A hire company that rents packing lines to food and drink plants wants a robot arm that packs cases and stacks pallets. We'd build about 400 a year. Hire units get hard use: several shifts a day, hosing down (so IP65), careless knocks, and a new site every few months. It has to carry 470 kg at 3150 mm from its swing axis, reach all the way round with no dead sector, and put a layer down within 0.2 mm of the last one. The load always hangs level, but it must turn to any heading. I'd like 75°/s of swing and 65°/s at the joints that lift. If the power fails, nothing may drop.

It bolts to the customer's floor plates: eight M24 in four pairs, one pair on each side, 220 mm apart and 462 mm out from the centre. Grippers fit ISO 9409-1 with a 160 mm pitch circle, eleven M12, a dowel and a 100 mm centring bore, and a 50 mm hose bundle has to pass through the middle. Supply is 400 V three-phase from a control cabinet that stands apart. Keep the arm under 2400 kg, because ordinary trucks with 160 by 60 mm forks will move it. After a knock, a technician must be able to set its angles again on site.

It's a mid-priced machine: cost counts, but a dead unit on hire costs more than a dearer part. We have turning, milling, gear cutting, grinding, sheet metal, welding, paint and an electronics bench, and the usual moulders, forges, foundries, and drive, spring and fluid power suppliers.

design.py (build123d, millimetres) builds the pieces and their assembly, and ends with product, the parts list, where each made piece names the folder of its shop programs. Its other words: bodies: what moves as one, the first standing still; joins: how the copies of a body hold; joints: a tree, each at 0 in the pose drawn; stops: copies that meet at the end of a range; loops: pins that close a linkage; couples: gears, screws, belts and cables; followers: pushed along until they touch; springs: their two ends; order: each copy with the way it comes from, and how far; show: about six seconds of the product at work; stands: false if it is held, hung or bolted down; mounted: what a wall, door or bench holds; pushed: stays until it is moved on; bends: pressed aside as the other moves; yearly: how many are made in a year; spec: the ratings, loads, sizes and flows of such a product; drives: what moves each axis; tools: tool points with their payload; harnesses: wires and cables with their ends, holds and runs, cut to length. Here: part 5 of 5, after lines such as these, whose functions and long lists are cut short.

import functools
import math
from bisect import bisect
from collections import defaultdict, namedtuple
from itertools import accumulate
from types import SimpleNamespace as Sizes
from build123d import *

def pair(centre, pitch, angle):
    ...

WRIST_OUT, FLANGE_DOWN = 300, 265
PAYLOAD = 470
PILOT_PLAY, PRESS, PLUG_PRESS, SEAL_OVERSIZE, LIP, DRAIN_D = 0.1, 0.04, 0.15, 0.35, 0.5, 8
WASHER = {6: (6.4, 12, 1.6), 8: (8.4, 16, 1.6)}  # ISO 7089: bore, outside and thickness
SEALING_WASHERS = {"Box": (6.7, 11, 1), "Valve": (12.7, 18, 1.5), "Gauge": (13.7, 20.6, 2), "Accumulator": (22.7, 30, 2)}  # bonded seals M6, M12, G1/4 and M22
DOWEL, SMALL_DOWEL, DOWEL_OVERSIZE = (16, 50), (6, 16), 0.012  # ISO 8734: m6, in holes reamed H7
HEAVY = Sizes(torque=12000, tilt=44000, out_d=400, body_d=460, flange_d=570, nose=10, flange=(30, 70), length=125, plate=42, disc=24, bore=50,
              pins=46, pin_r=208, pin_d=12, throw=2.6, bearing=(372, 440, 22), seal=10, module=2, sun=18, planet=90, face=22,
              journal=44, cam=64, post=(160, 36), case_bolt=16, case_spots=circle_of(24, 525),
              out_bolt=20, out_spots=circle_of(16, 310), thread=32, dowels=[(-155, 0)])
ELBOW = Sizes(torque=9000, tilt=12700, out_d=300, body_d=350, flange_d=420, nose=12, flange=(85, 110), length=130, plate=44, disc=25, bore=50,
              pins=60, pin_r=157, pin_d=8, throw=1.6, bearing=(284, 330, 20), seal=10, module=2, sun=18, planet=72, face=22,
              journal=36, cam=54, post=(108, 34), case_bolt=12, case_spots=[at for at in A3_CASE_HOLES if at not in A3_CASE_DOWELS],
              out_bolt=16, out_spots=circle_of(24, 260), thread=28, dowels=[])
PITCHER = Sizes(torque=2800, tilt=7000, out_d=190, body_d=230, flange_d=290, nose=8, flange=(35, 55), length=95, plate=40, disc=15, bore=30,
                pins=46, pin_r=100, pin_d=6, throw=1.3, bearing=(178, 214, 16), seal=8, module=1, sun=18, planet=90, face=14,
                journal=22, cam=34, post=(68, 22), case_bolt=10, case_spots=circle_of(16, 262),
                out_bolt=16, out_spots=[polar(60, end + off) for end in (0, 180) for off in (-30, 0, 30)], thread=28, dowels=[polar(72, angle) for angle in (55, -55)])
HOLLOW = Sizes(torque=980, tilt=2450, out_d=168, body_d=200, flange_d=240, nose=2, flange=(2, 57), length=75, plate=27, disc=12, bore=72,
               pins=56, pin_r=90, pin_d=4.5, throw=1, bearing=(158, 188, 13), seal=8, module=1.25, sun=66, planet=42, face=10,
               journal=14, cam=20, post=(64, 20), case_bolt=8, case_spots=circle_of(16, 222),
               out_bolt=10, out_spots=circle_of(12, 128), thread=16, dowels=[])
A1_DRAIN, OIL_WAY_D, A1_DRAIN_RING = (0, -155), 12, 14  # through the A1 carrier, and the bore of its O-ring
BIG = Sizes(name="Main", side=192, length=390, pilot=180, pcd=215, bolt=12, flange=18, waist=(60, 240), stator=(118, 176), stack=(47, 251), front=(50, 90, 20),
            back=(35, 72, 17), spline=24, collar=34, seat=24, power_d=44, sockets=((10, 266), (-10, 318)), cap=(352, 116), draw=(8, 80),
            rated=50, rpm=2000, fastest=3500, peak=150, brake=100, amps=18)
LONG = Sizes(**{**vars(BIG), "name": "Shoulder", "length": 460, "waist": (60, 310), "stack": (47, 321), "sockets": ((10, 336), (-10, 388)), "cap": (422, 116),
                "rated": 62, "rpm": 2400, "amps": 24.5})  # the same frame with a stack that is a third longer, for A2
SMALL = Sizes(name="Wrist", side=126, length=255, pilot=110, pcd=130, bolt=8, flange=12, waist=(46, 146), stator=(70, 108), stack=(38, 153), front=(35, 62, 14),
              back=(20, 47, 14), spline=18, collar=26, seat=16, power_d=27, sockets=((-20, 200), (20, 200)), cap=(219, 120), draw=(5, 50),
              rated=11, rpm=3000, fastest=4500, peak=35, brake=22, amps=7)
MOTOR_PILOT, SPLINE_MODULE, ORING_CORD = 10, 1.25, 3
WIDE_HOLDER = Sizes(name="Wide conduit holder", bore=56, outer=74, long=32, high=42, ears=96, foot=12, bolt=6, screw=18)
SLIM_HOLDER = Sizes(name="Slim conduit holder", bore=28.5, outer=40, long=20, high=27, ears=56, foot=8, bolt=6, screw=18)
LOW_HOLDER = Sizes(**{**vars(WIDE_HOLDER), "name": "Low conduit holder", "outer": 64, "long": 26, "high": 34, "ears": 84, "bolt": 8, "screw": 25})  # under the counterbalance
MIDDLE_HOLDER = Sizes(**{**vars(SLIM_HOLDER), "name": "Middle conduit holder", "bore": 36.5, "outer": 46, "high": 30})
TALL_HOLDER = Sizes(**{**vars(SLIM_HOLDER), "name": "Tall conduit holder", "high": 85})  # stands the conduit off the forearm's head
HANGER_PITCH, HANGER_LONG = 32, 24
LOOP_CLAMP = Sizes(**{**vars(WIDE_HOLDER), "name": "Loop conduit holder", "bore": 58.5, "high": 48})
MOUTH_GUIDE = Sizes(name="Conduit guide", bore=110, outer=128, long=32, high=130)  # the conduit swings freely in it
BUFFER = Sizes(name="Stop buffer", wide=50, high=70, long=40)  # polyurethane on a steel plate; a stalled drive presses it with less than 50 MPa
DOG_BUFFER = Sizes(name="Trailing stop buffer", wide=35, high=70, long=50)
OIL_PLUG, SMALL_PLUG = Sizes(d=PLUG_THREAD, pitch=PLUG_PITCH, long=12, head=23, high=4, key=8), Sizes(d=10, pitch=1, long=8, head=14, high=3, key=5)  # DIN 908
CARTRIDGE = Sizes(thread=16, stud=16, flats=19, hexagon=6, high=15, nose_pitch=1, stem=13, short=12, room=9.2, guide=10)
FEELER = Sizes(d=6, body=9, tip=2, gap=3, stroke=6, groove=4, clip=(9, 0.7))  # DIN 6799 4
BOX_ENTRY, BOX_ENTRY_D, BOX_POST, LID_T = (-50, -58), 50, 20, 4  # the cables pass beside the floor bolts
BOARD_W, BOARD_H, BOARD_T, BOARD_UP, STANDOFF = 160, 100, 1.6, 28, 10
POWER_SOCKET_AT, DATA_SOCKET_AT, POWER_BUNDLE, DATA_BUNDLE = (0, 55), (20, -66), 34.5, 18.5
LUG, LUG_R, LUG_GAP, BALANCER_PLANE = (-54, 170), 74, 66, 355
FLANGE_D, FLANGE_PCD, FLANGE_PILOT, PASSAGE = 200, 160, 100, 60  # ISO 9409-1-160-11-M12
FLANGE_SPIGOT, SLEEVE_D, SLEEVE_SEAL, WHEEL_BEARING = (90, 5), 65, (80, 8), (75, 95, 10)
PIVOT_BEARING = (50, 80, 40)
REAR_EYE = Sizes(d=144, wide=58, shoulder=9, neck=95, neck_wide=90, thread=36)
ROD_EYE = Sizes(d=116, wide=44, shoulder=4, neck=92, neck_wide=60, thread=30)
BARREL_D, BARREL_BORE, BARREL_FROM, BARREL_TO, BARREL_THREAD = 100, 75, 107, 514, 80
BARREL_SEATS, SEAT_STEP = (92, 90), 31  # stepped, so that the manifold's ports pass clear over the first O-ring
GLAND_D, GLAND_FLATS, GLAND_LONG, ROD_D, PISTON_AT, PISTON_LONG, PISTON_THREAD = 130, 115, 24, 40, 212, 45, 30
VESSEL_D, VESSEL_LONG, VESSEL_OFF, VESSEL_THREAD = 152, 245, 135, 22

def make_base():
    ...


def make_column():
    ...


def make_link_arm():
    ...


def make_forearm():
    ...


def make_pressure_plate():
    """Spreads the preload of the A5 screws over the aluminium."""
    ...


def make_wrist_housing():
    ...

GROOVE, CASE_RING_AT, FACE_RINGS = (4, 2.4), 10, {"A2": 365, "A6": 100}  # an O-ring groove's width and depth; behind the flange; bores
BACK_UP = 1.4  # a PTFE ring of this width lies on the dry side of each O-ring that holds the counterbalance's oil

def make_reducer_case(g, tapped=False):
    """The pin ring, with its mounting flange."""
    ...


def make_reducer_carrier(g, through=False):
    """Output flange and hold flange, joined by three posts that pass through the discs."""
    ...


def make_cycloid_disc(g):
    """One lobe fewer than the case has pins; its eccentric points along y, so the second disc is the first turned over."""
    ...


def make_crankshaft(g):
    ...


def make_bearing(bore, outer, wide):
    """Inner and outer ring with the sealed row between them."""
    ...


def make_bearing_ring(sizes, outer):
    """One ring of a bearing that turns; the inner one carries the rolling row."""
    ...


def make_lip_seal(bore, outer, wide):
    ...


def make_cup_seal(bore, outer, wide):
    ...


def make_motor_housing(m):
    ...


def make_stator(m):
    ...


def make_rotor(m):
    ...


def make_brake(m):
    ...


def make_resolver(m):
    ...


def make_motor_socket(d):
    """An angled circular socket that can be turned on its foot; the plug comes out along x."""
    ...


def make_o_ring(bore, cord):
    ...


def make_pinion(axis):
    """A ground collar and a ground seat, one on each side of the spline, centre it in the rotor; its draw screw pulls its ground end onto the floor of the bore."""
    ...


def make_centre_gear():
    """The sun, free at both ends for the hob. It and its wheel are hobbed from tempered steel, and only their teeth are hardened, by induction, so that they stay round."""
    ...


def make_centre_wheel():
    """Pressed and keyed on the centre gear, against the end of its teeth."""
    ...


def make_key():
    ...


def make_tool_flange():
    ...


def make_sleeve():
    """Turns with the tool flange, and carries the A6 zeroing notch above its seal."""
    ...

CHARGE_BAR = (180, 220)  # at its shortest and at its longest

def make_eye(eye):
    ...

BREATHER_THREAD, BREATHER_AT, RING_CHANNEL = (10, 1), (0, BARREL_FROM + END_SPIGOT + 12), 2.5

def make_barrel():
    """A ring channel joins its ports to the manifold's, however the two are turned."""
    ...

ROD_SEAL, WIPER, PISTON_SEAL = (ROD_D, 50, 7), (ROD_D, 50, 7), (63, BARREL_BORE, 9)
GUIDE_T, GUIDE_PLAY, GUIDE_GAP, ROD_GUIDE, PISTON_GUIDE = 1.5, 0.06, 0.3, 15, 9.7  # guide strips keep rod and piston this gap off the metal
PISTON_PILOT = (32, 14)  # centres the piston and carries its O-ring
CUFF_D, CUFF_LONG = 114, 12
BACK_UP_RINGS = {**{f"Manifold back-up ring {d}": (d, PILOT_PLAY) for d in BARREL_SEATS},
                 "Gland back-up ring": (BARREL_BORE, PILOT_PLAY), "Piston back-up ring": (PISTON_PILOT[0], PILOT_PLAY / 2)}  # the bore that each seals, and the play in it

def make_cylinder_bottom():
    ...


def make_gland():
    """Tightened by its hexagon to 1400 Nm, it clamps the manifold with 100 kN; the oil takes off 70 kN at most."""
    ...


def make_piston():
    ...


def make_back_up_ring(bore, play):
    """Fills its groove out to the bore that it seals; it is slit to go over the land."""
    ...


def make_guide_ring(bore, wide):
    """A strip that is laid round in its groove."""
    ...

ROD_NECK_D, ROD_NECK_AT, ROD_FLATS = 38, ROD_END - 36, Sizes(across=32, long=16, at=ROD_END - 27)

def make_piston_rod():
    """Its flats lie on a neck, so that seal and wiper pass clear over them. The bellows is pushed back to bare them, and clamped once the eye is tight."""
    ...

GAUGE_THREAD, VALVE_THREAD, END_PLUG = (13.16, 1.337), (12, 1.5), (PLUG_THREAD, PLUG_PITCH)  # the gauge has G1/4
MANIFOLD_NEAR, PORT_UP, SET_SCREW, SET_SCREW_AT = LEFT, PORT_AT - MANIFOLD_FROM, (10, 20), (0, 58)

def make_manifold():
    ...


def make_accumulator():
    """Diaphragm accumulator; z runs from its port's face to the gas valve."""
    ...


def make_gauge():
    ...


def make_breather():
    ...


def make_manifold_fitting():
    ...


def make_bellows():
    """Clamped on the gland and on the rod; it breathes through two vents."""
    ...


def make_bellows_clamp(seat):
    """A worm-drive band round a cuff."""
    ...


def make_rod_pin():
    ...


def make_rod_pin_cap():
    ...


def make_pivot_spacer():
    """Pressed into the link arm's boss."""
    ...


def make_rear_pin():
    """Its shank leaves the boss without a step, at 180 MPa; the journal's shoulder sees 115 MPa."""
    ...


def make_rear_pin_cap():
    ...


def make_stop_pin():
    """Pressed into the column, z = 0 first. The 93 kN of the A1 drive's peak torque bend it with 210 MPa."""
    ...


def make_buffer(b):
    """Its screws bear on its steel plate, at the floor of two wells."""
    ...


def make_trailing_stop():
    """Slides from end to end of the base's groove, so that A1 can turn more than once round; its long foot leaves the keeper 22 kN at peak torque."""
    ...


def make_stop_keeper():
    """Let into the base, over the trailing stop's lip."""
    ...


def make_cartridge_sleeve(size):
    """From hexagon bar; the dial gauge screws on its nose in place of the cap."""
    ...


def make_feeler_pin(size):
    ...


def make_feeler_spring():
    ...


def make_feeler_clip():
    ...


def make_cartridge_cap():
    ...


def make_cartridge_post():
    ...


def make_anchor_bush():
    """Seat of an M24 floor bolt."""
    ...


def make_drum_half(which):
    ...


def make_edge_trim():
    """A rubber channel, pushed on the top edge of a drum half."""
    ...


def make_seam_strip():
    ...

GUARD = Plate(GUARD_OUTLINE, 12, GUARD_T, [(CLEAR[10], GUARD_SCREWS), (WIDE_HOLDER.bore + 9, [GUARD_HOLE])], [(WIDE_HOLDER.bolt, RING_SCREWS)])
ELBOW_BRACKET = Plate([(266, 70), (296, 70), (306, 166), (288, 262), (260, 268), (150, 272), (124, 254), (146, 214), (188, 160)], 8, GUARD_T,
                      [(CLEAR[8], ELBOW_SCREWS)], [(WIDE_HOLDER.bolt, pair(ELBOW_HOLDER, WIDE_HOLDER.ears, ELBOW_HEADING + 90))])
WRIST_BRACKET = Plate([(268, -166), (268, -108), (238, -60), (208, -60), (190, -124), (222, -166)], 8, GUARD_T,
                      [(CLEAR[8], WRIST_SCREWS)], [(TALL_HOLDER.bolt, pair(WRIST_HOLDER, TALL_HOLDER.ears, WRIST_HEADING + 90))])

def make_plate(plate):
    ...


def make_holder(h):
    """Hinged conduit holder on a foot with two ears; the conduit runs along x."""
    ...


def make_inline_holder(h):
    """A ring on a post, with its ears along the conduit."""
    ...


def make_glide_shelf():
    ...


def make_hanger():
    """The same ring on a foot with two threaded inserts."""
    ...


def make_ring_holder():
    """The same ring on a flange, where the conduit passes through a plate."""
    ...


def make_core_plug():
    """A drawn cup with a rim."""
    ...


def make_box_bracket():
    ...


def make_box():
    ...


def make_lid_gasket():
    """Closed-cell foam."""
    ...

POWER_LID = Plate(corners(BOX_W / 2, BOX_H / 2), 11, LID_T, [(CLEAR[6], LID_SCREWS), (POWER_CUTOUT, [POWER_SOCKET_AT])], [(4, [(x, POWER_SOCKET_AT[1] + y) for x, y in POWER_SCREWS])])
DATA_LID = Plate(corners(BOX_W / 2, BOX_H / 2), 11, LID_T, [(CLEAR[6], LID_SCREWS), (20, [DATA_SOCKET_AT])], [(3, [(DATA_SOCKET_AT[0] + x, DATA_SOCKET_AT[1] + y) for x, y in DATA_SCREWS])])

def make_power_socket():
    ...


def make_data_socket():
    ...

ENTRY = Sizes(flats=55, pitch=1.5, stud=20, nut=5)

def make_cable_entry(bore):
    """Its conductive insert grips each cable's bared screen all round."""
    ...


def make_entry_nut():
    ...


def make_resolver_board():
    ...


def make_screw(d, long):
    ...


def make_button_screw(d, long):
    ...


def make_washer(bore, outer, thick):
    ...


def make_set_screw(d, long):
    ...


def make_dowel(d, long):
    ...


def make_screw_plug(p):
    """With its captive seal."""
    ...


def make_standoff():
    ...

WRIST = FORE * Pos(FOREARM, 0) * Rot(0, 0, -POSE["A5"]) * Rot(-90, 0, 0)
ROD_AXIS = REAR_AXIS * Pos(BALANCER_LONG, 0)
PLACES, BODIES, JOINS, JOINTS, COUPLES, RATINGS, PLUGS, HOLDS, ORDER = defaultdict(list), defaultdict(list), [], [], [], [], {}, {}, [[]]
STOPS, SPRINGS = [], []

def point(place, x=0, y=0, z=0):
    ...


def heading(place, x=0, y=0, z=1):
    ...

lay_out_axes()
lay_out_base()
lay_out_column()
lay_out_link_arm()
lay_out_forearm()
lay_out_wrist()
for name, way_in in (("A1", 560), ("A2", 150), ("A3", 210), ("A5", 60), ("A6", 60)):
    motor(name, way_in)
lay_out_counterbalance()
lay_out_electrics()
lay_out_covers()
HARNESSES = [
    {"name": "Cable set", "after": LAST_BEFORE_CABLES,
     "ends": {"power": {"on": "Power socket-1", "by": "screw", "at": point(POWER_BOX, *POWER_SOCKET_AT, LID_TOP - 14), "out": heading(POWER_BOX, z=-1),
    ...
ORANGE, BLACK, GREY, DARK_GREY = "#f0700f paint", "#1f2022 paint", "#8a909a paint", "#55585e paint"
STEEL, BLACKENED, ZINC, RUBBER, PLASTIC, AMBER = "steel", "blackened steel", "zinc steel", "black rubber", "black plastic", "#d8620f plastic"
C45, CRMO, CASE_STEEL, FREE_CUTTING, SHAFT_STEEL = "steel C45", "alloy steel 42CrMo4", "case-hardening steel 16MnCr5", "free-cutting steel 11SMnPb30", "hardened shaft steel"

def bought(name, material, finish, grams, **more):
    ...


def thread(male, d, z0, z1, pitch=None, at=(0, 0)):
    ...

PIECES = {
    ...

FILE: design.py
    **{f"{axis} face O-ring": {"bought": f"ORING {bore}x{ORING_CORD}"} for axis, bore in FACE_RINGS.items()},
    "Rod wiper": bought("hydraulic rod wiper 40 x 50 x 7, polyurethane", "TPU", "blue plastic", 4),
    "Rod guide ring": bought("slit guide ring 40 x 43 x 15, bronze-filled PTFE", "PTFE", "brown plastic", 9, flexible=True),
    "Piston guide ring": bought("slit guide ring 72 x 75 x 9.7, bronze-filled PTFE", "PTFE", "brown plastic", 10, flexible=True),
    **{name: bought(f"O-ring {d - 5} x {ORING_CORD}, NBR 90 Shore A", "rubber NBR", RUBBER, round(0.027 * d, 1), flexible=True)
       for name, d in (*[(f"Manifold O-ring {d}", d) for d in BARREL_SEATS], ("Barrel O-ring", BARREL_BORE), ("Piston O-ring", PISTON_PILOT[0]))},
    **{name: bought(f"scarf-cut back-up ring {d - 2 * GROOVE[1]:g} x {d} x {BACK_UP}, PTFE", "PTFE", "white plastic", round(0.022 * d, 1), flexible=True)
       for name, (d, _) in BACK_UP_RINGS.items()},
    "Drain O-ring": {"bought": f"ORING {A1_DRAIN_RING}x{ORING_CORD}"},
    "Accumulator": bought("diaphragm accumulator 2.8 l, 330 bar, nitrogen", STEEL, BLACK, 10500, threads=[thread(True, VESSEL_THREAD, 0, -14, 1.5)]),
    "Pressure gauge": bought("back-entry pressure gauge 63, 0 to 400 bar, G1/4", "stainless steel 304", "white paint", 210, threads=[thread(True, GAUGE_THREAD[0], 0, -12, GAUGE_THREAD[1])]),
    "Test coupling": bought("hydraulic test and filling coupling M12x1.5 with cap, 630 bar", STEEL, ZINC, 70, threads=[thread(True, VALVE_THREAD[0], 0, -10, VALVE_THREAD[1])]),
    "Bursting plug": bought("hydraulic bursting disc plug M12x1.5, 300 bar", STEEL, ZINC, 70, threads=[thread(True, VALVE_THREAD[0], 0, -10, VALVE_THREAD[1])]),
    "Breather": bought("desiccant breather with 3 um filter, M10x1", "PA6", PLASTIC, 60, threads=[thread(True, BREATHER_THREAD[0], 0, -8, BREATHER_THREAD[1])]),
    "Rod bellows": bought("rod bellows 38 x 114 with vents, NBR", "rubber NBR", RUBBER, 210),
    "Bellows clamp": bought("worm-drive hose clip DIN3017 100-120 x 9", "stainless steel 304", "stainless steel", 30),
    "Small bellows clamp": bought("worm-drive hose clip DIN3017 32-50 x 9", "stainless steel 304", "stainless steel", 20),
    "Drum edge trim": bought("edge trim for 4 mm sheet, EPDM, 1360 long", "rubber EPDM", RUBBER, 80),
    "Feeler clip": {"bought": f"DIN6799 {FEELER.groove}", "flexible": True},
    "Cartridge cap": bought("protective screw cap M16x1", "PA6", "#f0700f plastic", 2, threads=[thread(False, CARTRIDGE.thread, CARTRIDGE.hexagon, CARTRIDGE.high + 1, CARTRIDGE.nose_pitch)]),
    "Centre gear key": bought("parallel key DIN6885 A 4 x 4 x 16, steel C45", C45, STEEL, 1.9),
    "Dowel 16x50": bought("hardened dowel pin ISO8734 16 x 50", STEEL, STEEL, 78),
    "Dowel 6x16": bought("hardened dowel pin ISO8734 6 x 16", STEEL, STEEL, 3.5),
    "Set screw M10x20": {"bought": "ISO4026 M10x20", "finish": BLACKENED},
    **{b.name: bought(f"polyurethane block buffer {b.wide} x {b.high} x {b.long}, 95 Shore A, on a steel plate with two holes", "TPU", AMBER, grams)
       for b, grams in ((BUFFER, 290), (DOG_BUFFER, 230))},
    **{name: bought(f"screw plug DIN908 M{p.d}x{p.pitch} with captive seal", STEEL, finish, grams, threads=[thread(True, p.d, 0, -p.long, p.pitch)])
       for name, p, finish, grams in (("Oil plug", OIL_PLUG, ZINC, 32), ("Oil level plug", OIL_PLUG, ORANGE, 32), ("Small oil plug", SMALL_PLUG, ZINC, 8))},
    "Core plug": bought("flanged cup core plug 70, steel", STEEL, ZINC, 80),
    "Wide conduit holder": bought("hinged conduit clamp NW42 with foot", "PA6", PLASTIC, 110),
    "Low conduit holder": bought("hinged conduit clamp NW42 with low foot", "PA6", PLASTIC, 70),
    "Middle conduit holder": bought("hinged conduit clamp NW26 with foot", "aluminium", "aluminium", 60),
    "Slim conduit holder": bought("hinged conduit clamp NW21 with foot", "aluminium", "aluminium", 55),
    "Tall conduit holder": bought("hinged conduit clamp NW21 on a post", "aluminium", "aluminium", 105),
    "Loop conduit holder": bought("hinged conduit clamp NW42 with narrow foot", "PA6", PLASTIC, 100),
    "Conduit guide": bought("hinged conduit guide ring 110 on a post", "PA6", PLASTIC, 220),
    "Flanged conduit holder": bought("hinged conduit clamp NW42 with flange", "PA6", PLASTIC, 90),
    "Conduit hanger": bought("hinged conduit clamp NW42 with M6 inserts", "PA6", PLASTIC, 85, threads=[thread(False, 6, 0, 12, at=at) for at in pair((0, 0), HANGER_PITCH, 90)]),
    "Power socket": bought("heavy-duty modular bulkhead socket 24B, 690 V 40 A, with flange gasket", "aluminium", GREY, 420),
    "Data socket": bought("M23 flange socket, 7 pins, 160 V 7 A, with flange gasket", "brass", "nickel", 45),
    **{f"{use} cable entry": bought(f"split EMC cable gland M50x1.5 with conductive insert for five {kind} cables, IP68", "brass", "nickel", 210,
                                    threads=[thread(True, BOX_ENTRY_D, 0, ENTRY.stud, ENTRY.pitch)]) for use, kind in (("Power", "motor"), ("Data", "resolver"))},
    "Cable entry nut": bought("toothed EMC locknut M50x1.5", "brass", "nickel", 28, threads=[thread(False, BOX_ENTRY_D, 0, ENTRY.nut, ENTRY.pitch)]),
    "Board spacer": bought("hexagon board pillar with stud, M3 x 10 + 6, 5.5 across flats, brass", "brass", "brass", 2,
                       threads=[thread(True, 3, 0, -6), thread(False, 3, STANDOFF, STANDOFF - 7)]),
    **{name: {"bought": "ISO4762 " + name.split()[-1], "finish": BLACKENED} for name in PLACES if name.startswith("Screw")},
    **{f"{use} sealing washer": bought(f"bonded sealing washer {a} x {b} x {thick}, steel with NBR lip, 400 bar", STEEL, ZINC, grams)
       for (use, (a, b, thick)), grams in zip(SEALING_WASHERS.items(), (0.4, 1.2, 2.2, 3.4))},
    **{f"Washer M{d}": {"bought": f"ISO7089 M{d}"} for d in WASHER},
    **{name: {"bought": "ISO7380 " + name.split()[-1]} for name in PLACES if name.startswith("Button screw")}}


def placed(piece, shape):
    return [place * shape for place in PLACES[piece]]


def level(a1, a2, a3, a6, seconds):
    return {"move": {"A1": a1, "A2": a2, "A3": a3, "A5": -a2 - a3, "A6": a6}, "seconds": seconds}


if __name__ == "__main__":
    assembly = Compound(children=[
        *placed("Base", make_base()),  # Base
        *placed("Rotating column", make_column()),  # Rotating column
        *placed("Link arm", make_link_arm()),  # Link arm
        *placed("Forearm", make_forearm()),  # Forearm
        *placed("Wrist housing", make_wrist_housing()),  # Wrist housing
        *placed("Drum front half", make_drum_half("front")),  # Drum front half
        *placed("Drum rear half", make_drum_half("rear")),  # Drum rear half
        *placed("Seam strip", make_seam_strip()),  # Seam strip
        *placed("Anchor bush", make_anchor_bush()),  # Anchor bush
        *placed("Trailing stop", make_trailing_stop()),  # Trailing stop
        *placed("Trailing stop keeper", make_stop_keeper()),  # Trailing stop keeper
        *placed("A1 stop pin", make_stop_pin()),  # A1 stop pin
        *placed("Long zeroing cartridge", make_cartridge_sleeve("Long")),  # Long zeroing cartridge
        *placed("Middle zeroing cartridge", make_cartridge_sleeve("Middle")),  # Middle zeroing cartridge
        *placed("Short zeroing cartridge", make_cartridge_sleeve("Short")),  # Short zeroing cartridge
        *placed("Long feeler pin", make_feeler_pin("Long")),  # Long feeler pin
        *placed("Middle feeler pin", make_feeler_pin("Middle")),  # Middle feeler pin
        *placed("Short feeler pin", make_feeler_pin("Short")),  # Short feeler pin
        *placed("Feeler spring", make_feeler_spring()),  # Feeler spring
        *placed("Cartridge post", make_cartridge_post()),  # Cartridge post
        *placed("Pressure plate", make_pressure_plate()),  # Pressure plate
        *placed("Glide shelf", make_glide_shelf()),  # Glide shelf
        *placed("Heavy pinion", make_pinion("A1")),  # Heavy pinion
        *placed("A5 pinion", make_pinion("A5")),  # A5 pinion
        *placed("A6 pinion", make_pinion("A6")),  # A6 pinion
        *placed("A6 centre gear", make_centre_gear()),  # A6 centre gear
        *placed("A6 centre wheel", make_centre_wheel()),  # A6 centre wheel
        *placed("Tool flange", make_tool_flange()),  # Tool flange
        *placed("Wrist sleeve", make_sleeve()),  # Wrist sleeve
        *placed("Cylinder barrel", make_barrel()),  # Cylinder barrel
        *placed("Cylinder bottom", make_cylinder_bottom()),  # Cylinder bottom
        *placed("Gland", make_gland()),  # Gland
        *placed("Piston", make_piston()),  # Piston
        *placed("Piston rod", make_piston_rod()),  # Piston rod
        *placed("Rear eye", make_eye(REAR_EYE)),  # Rear eye
        *placed("Rod eye", make_eye(ROD_EYE)),  # Rod eye
        *placed("Manifold", make_manifold()),  # Manifold
        *placed("Rear pivot pin", make_rear_pin()),  # Rear pivot pin
        *placed("Rear pivot cap", make_rear_pin_cap()),  # Rear pivot cap
        *placed("Rod pivot pin", make_rod_pin()),  # Rod pivot pin
        *placed("Rod pivot cap", make_rod_pin_cap()),  # Rod pivot cap
        *placed("Pivot spacer", make_pivot_spacer()),  # Pivot spacer
        *placed("Cable guard", make_plate(GUARD)),  # Cable guard
        *placed("Elbow bracket", make_plate(ELBOW_BRACKET)),  # Elbow bracket
        *placed("Wrist bracket", make_plate(WRIST_BRACKET)),  # Wrist bracket
        *placed("Box bracket", make_box_bracket()),  # Box bracket
        *placed("Electrical box", make_box()),  # Electrical box
        *placed("Lid gasket", make_lid_gasket()),  # Lid gasket
        *placed("Power lid", make_plate(POWER_LID)),  # Power lid
        *placed("Data lid", make_plate(DATA_LID)),  # Data lid
        *placed("Resolver board", make_resolver_board()),  # Resolver board
        *placed("A1 reducer case", make_reducer_case(HEAVY)),  # A1 reducer case
        *placed("A1 reducer carrier", make_reducer_carrier(HEAVY)),  # A1 reducer carrier
        *placed("A2 reducer case", make_reducer_case(HEAVY, tapped=True)),  # A2 reducer case
        *placed("A2 reducer carrier", make_reducer_carrier(HEAVY, through=True)),  # A2 reducer carrier
        *placed("A3 reducer case", make_reducer_case(ELBOW)),  # A3 reducer case
        *placed("A3 reducer carrier", make_reducer_carrier(ELBOW)),  # A3 reducer carrier
        *placed("A5 reducer case", make_reducer_case(PITCHER)),  # A5 reducer case
        *placed("A5 reducer carrier", make_reducer_carrier(PITCHER)),  # A5 reducer carrier
        *placed("A6 reducer case", make_reducer_case(HOLLOW)),  # A6 reducer case
        *placed("A6 reducer carrier", make_reducer_carrier(HOLLOW)),  # A6 reducer carrier
        *placed("Heavy crankshaft", make_crankshaft(HEAVY)),  # Heavy crankshaft
        *placed("Heavy cycloid disc", make_cycloid_disc(HEAVY)),  # Heavy cycloid disc
        *placed("Heavy main bearing", make_bearing(*HEAVY.bearing)),  # Heavy main bearing
        *placed("Heavy case O-ring", make_o_ring(HEAVY.body_d - 5, ORING_CORD)),  # Heavy case O-ring
        *placed("Heavy output seal", make_lip_seal(HEAVY.out_d, HEAVY.bearing[1], HEAVY.seal)),  # Heavy output seal
        *placed("A3 crankshaft", make_crankshaft(ELBOW)),  # A3 crankshaft
        *placed("A3 cycloid disc", make_cycloid_disc(ELBOW)),  # A3 cycloid disc
        *placed("A3 main bearing", make_bearing(*ELBOW.bearing)),  # A3 main bearing
        *placed("A3 case O-ring", make_o_ring(ELBOW.body_d - 5, ORING_CORD)),  # A3 case O-ring
        *placed("A3 output seal", make_lip_seal(ELBOW.out_d, ELBOW.bearing[1], ELBOW.seal)),  # A3 output seal
        *placed("A5 crankshaft", make_crankshaft(PITCHER)),  # A5 crankshaft
        *placed("A5 cycloid disc", make_cycloid_disc(PITCHER)),  # A5 cycloid disc
        *placed("A5 main bearing", make_bearing(*PITCHER.bearing)),  # A5 main bearing
        *placed("A5 case O-ring", make_o_ring(PITCHER.body_d - 5, ORING_CORD)),  # A5 case O-ring
        *placed("A5 output seal", make_lip_seal(PITCHER.out_d, PITCHER.bearing[1], PITCHER.seal)),  # A5 output seal
        *placed("A6 crankshaft", make_crankshaft(HOLLOW)),  # A6 crankshaft
        *placed("A6 cycloid disc", make_cycloid_disc(HOLLOW)),  # A6 cycloid disc
        *placed("A6 main bearing", make_bearing(*HOLLOW.bearing)),  # A6 main bearing
        *placed("A6 case O-ring", make_o_ring(HOLLOW.body_d - 5, ORING_CORD)),  # A6 case O-ring
        *placed("A6 output seal", make_lip_seal(HOLLOW.out_d, HOLLOW.bearing[1], HOLLOW.seal)),  # A6 output seal
        *placed("Main motor housing", make_motor_housing(BIG)),  # Main motor housing
        *placed("Main motor stator", make_stator(BIG)),  # Main motor stator
        *placed("Main motor rotor", make_rotor(BIG)),  # Main motor rotor
        *placed("Main motor front bearing", make_bearing(*BIG.front)),  # Main motor front bearing
        *placed("Main motor rear bearing", make_bearing(*BIG.back)),  # Main motor rear bearing
        *placed("Main motor brake", make_brake(BIG)),  # Main motor brake
        *placed("Main motor resolver", make_resolver(BIG)),  # Main motor resolver
        *placed("Main motor power socket", make_motor_socket(BIG.power_d)),  # Main motor power socket
        *placed("Main motor signal socket", make_motor_socket(SMALL.power_d)),  # Main motor signal socket
        *placed("Main motor O-ring", make_o_ring(BIG.pilot - 5, ORING_CORD)),  # Main motor O-ring
        *placed("Shoulder motor housing", make_motor_housing(LONG)),  # Shoulder motor housing
        *placed("Shoulder motor stator", make_stator(LONG)),  # Shoulder motor stator
        *placed("Shoulder motor rotor", make_rotor(LONG)),  # Shoulder motor rotor
        *placed("Shoulder motor front bearing", make_bearing(*LONG.front)),  # Shoulder motor front bearing
        *placed("Shoulder motor rear bearing", make_bearing(*LONG.back)),  # Shoulder motor rear bearing
        *placed("Shoulder motor brake", make_brake(LONG)),  # Shoulder motor brake
        *placed("Shoulder motor resolver", make_resolver(LONG)),  # Shoulder motor resolver
        *placed("Shoulder motor power socket", make_motor_socket(LONG.power_d)),  # Shoulder motor power socket
        *placed("Shoulder motor signal socket", make_motor_socket(SMALL.power_d)),  # Shoulder motor signal socket
        *placed("Wrist motor housing", make_motor_housing(SMALL)),  # Wrist motor housing
        *placed("Wrist motor stator", make_stator(SMALL)),  # Wrist motor stator
        *placed("Wrist motor rotor", make_rotor(SMALL)),  # Wrist motor rotor
        *placed("Wrist motor front bearing", make_bearing(*SMALL.front)),  # Wrist motor front bearing
        *placed("Wrist motor rear bearing", make_bearing(*SMALL.back)),  # Wrist motor rear bearing
        *placed("Wrist motor brake", make_brake(SMALL)),  # Wrist motor brake
        *placed("Wrist motor resolver", make_resolver(SMALL)),  # Wrist motor resolver
        *placed("Wrist motor power socket", make_motor_socket(SMALL.power_d)),  # Wrist motor power socket
        *placed("Wrist motor signal socket", make_motor_socket(SMALL.power_d)),  # Wrist motor signal socket
        *placed("Wrist motor O-ring", make_o_ring(SMALL.pilot - 5, ORING_CORD)),  # Wrist motor O-ring
        *placed("Centre gear bearing inner ring", make_bearing_ring(WHEEL_BEARING, False)),  # Centre gear bearing inner ring
        *placed("Centre gear bearing outer ring", make_bearing_ring(WHEEL_BEARING, True)),  # Centre gear bearing outer ring
        *placed("A6 input bearing inner ring", make_bearing_ring(WHEEL_BEARING, False)),  # A6 input bearing inner ring
        *placed("A6 input bearing outer ring", make_bearing_ring(WHEEL_BEARING, True)),  # A6 input bearing outer ring
        *placed("Pivot bearing inner ring", make_bearing_ring(PIVOT_BEARING, False)),  # Pivot bearing inner ring
        *placed("Pivot bearing outer ring", make_bearing_ring(PIVOT_BEARING, True)),  # Pivot bearing outer ring
        *placed("Sleeve seal", make_lip_seal(SLEEVE_D, SLEEVE_SEAL[0] + SEAL_OVERSIZE, SLEEVE_SEAL[1])),  # Sleeve seal
        *placed("Rod seal", make_cup_seal(*ROD_SEAL)),  # Rod seal
        *placed("Piston seal", make_cup_seal(*PISTON_SEAL)),  # Piston seal
        *placed("A2 face O-ring", make_o_ring(FACE_RINGS["A2"], ORING_CORD)),  # A2 face O-ring
        *placed("A6 face O-ring", make_o_ring(FACE_RINGS["A6"], ORING_CORD)),  # A6 face O-ring
        *placed("Manifold O-ring 92", make_o_ring(BARREL_SEATS[0] - 5, ORING_CORD)),  # Manifold O-ring 92
        *placed("Manifold O-ring 90", make_o_ring(BARREL_SEATS[1] - 5, ORING_CORD)),  # Manifold O-ring 90
        *placed("Piston O-ring", make_o_ring(PISTON_PILOT[0] - 5, ORING_CORD)),  # Piston O-ring
        *placed("Manifold back-up ring 92", make_back_up_ring(*BACK_UP_RINGS["Manifold back-up ring 92"])),  # Manifold back-up ring 92
        *placed("Manifold back-up ring 90", make_back_up_ring(*BACK_UP_RINGS["Manifold back-up ring 90"])),  # Manifold back-up ring 90
        *placed("Gland back-up ring", make_back_up_ring(*BACK_UP_RINGS["Gland back-up ring"])),  # Gland back-up ring
        *placed("Piston back-up ring", make_back_up_ring(*BACK_UP_RINGS["Piston back-up ring"])),  # Piston back-up ring
        *placed("Drain O-ring", make_o_ring(A1_DRAIN_RING, ORING_CORD)),  # Drain O-ring
        *placed("Rod wiper", make_lip_seal(ROD_D, WIPER[1] + SEAL_OVERSIZE, WIPER[2])),  # Rod wiper
        *placed("Rod guide ring", make_guide_ring(ROD_D + GUIDE_PLAY, ROD_GUIDE)),  # Rod guide ring
        *placed("Piston guide ring", make_guide_ring(BARREL_BORE - 2 * GUIDE_T, PISTON_GUIDE)),  # Piston guide ring
        *placed("Barrel O-ring", make_o_ring(BARREL_BORE - 5, ORING_CORD)),  # Barrel O-ring
        *placed("Accumulator", make_accumulator()),  # Accumulator
        *placed("Pressure gauge", make_gauge()),  # Pressure gauge
        *placed("Test coupling", make_manifold_fitting()),  # Test coupling
        *placed("Bursting plug", make_manifold_fitting()),  # Bursting plug
        *placed("Breather", make_breather()),  # Breather
        *placed("Rod bellows", make_bellows()),  # Rod bellows
        *placed("Bellows clamp", make_bellows_clamp(CUFF_D)),  # Bellows clamp
        *placed("Small bellows clamp", make_bellows_clamp(ROD_NECK_D)),  # Small bellows clamp
        *placed("Drum edge trim", make_edge_trim()),  # Drum edge trim
        *placed("Feeler clip", make_feeler_clip()),  # Feeler clip
        *placed("Cartridge cap", make_cartridge_cap()),  # Cartridge cap
        *placed("Centre gear key", make_key()),  # Centre gear key
        *placed("Dowel 16x50", make_dowel(*DOWEL)),  # Dowel 16x50
        *placed("Dowel 6x16", make_dowel(*SMALL_DOWEL)),  # Dowel 6x16
        *placed("Set screw M10x20", make_set_screw(*SET_SCREW)),  # Set screw M10x20
        *placed("Stop buffer", make_buffer(BUFFER)),  # Stop buffer
        *placed("Trailing stop buffer", make_buffer(DOG_BUFFER)),  # Trailing stop buffer
        *placed("Oil plug", make_screw_plug(OIL_PLUG)),  # Oil plug
        *placed("Oil level plug", make_screw_plug(OIL_PLUG)),  # Oil level plug
        *placed("Small oil plug", make_screw_plug(SMALL_PLUG)),  # Small oil plug
        *placed("Core plug", make_core_plug()),  # Core plug
        *placed("Wide conduit holder", make_holder(WIDE_HOLDER)),  # Wide conduit holder
        *placed("Low conduit holder", make_holder(LOW_HOLDER)),  # Low conduit holder
        *placed("Middle conduit holder", make_holder(MIDDLE_HOLDER)),  # Middle conduit holder
        *placed("Slim conduit holder", make_holder(SLIM_HOLDER)),  # Slim conduit holder
        *placed("Tall conduit holder", make_holder(TALL_HOLDER)),  # Tall conduit holder
        *placed("Loop conduit holder", make_inline_holder(LOOP_CLAMP)),  # Loop conduit holder
        *placed("Conduit guide", make_inline_holder(MOUTH_GUIDE)),  # Conduit guide
        *placed("Flanged conduit holder", make_ring_holder()),  # Flanged conduit holder
        *placed("Conduit hanger", make_hanger()),  # Conduit hanger

        *placed("Power socket", make_power_socket()),  # Power socket
        *placed("Data socket", make_data_socket()),  # Data socket
        *placed("Power cable entry", make_cable_entry(POWER_BUNDLE)),  # Power cable entry
        *placed("Data cable entry", make_cable_entry(DATA_BUNDLE)),  # Data cable entry
        *placed("Cable entry nut", make_entry_nut()),  # Cable entry nut
        *placed("Board spacer", make_standoff()),  # Board spacer
        *placed("Washer M6", make_washer(*WASHER[6])),  # Washer M6
        *placed("Washer M8", make_washer(*WASHER[8])),  # Washer M8
        *placed("Box sealing washer", make_washer(*SEALING_WASHERS["Box"])),  # Box sealing washer
        *placed("Valve sealing washer", make_washer(*SEALING_WASHERS["Valve"])),  # Valve sealing washer
        *placed("Gauge sealing washer", make_washer(*SEALING_WASHERS["Gauge"])),  # Gauge sealing washer
        *placed("Accumulator sealing washer", make_washer(*SEALING_WASHERS["Accumulator"])),  # Accumulator sealing washer
        *placed("Button screw M4x8", make_button_screw(4, 8)),  # Button screw M4x8
        *placed("Button screw M6x12", make_button_screw(6, 12)),  # Button screw M6x12
        *placed("Button screw M8x20", make_button_screw(8, 20)),  # Button screw M8x20
        *placed("Button screw M10x25", make_button_screw(10, 25)),  # Button screw M10x25
        *placed("Screw M3x6", make_screw(3, 6)),  # Screw M3x6
        *placed("Screw M4x8", make_screw(4, 8)),  # Screw M4x8
        *placed("Screw M5x50", make_screw(5, 50)),  # Screw M5x50
        *placed("Screw M6x12", make_screw(6, 12)),  # Screw M6x12
        *placed("Screw M6x14", make_screw(6, 14)),  # Screw M6x14
        *placed("Screw M6x18", make_screw(6, 18)),  # Screw M6x18
        *placed("Screw M6x20", make_screw(6, 20)),  # Screw M6x20
        *placed("Screw M6x25", make_screw(6, 25)),  # Screw M6x25
        *placed("Screw M6x30", make_screw(6, 30)),  # Screw M6x30
        *placed("Screw M8x12", make_screw(8, 12)),  # Screw M8x12
        *placed("Screw M8x16", make_screw(8, 16)),  # Screw M8x16
        *placed("Screw M8x20", make_screw(8, 20)),  # Screw M8x20
        *placed("Screw M8x25", make_screw(8, 25)),  # Screw M8x25
        *placed("Screw M8x70", make_screw(8, 70)),  # Screw M8x70
        *placed("Screw M8x80", make_screw(8, 80)),  # Screw M8x80
        *placed("Screw M10x20", make_screw(10, 20)),  # Screw M10x20
        *placed("Screw M10x40", make_screw(10, 40)),  # Screw M10x40
        *placed("Screw M12x25", make_screw(12, 25)),  # Screw M12x25
        *placed("Screw M12x40", make_screw(12, 40)),  # Screw M12x40
        *placed("Screw M12x50", make_screw(12, 50)),  # Screw M12x50
        *placed("Screw M12x60", make_screw(12, 60)),  # Screw M12x60
        *placed("Screw M16x35", make_screw(16, 35)),  # Screw M16x35
        *placed("Screw M16x65", make_screw(16, 65)),  # Screw M16x65
        *placed("Screw M16x70", make_screw(16, 70)),  # Screw M16x70
        *placed("Screw M16x75", make_screw(16, 75)),  # Screw M16x75
        *placed("Screw M16x80", make_screw(16, 80)),  # Screw M16x80
        *placed("Screw M20x65", make_screw(20, 65)),  # Screw M20x65
        *placed("Screw M20x150", make_screw(20, 150)),  # Screw M20x150
    ])

TOOL_POINT = point(WRIST, WRIST_OUT, 0, -FLANGE_DOWN)
product = {
    "name": "Five-axis palletizing and case packing robot",
    "yearly": 400,
    "pieces": PIECES,
    "bodies": BODIES,
    "joins": JOINS,
    "joints": JOINTS,
    "couples": COUPLES,
    "loops": [{"between": ["piston rod", "link arm"], "at": point(ROD_AXIS, z=BALANCER_PLANE), "axis": heading(ROD_AXIS)}],
    "followers": [{"joint": "trailing stop", "between": [f"Trailing stop buffer-{k}", "A1 stop pin-1"], "pushed": True} for k in (1, 2)],
    "stops": STOPS,
    "springs": SPRINGS,
    "bends": [["Rod bellows-1", f"{piece}-1"] for piece in ("Small bellows clamp", "Piston rod", "Rod eye")],  # its small cuff goes with the rod, and its folds open and shut
    "drives": RATINGS,  # rated: from the motors' torque on their rated current, and no more than the reducer bears
    "tools": [{"on": "Tool flange-1", "at": TOOL_POINT, "payload_kg": PAYLOAD}],
    "harnesses": HARNESSES,
    "order": ORDER[0],
    "show": [level(0, 62, 22, 0, 1.3), level(0, 40, 4, 0, 0.6), level(-100, 48, -14, 180, 1.4), level(-100, 82, -8, 180, 0.8),
             level(-100, 40, 0, 180, 0.8), level(0, 0, 0, 0, 1.4)],
    "stands": False,
    "mounted": ["Base-1"],
    "spec": {"grams": 2150000, "volts": 400, "ip": 65, "mates": [["Tool flange-1", f"PCD {FLANGE_PCD}"]],
             "loads": [{"on": "Tool flange-1", "newtons": round(PAYLOAD * 9.81, -1), "way": [0, 0, -1], "at": TOOL_POINT}, {"in": "Cylinder barrel-1", "bar": CHARGE_BAR[1]}]},
}
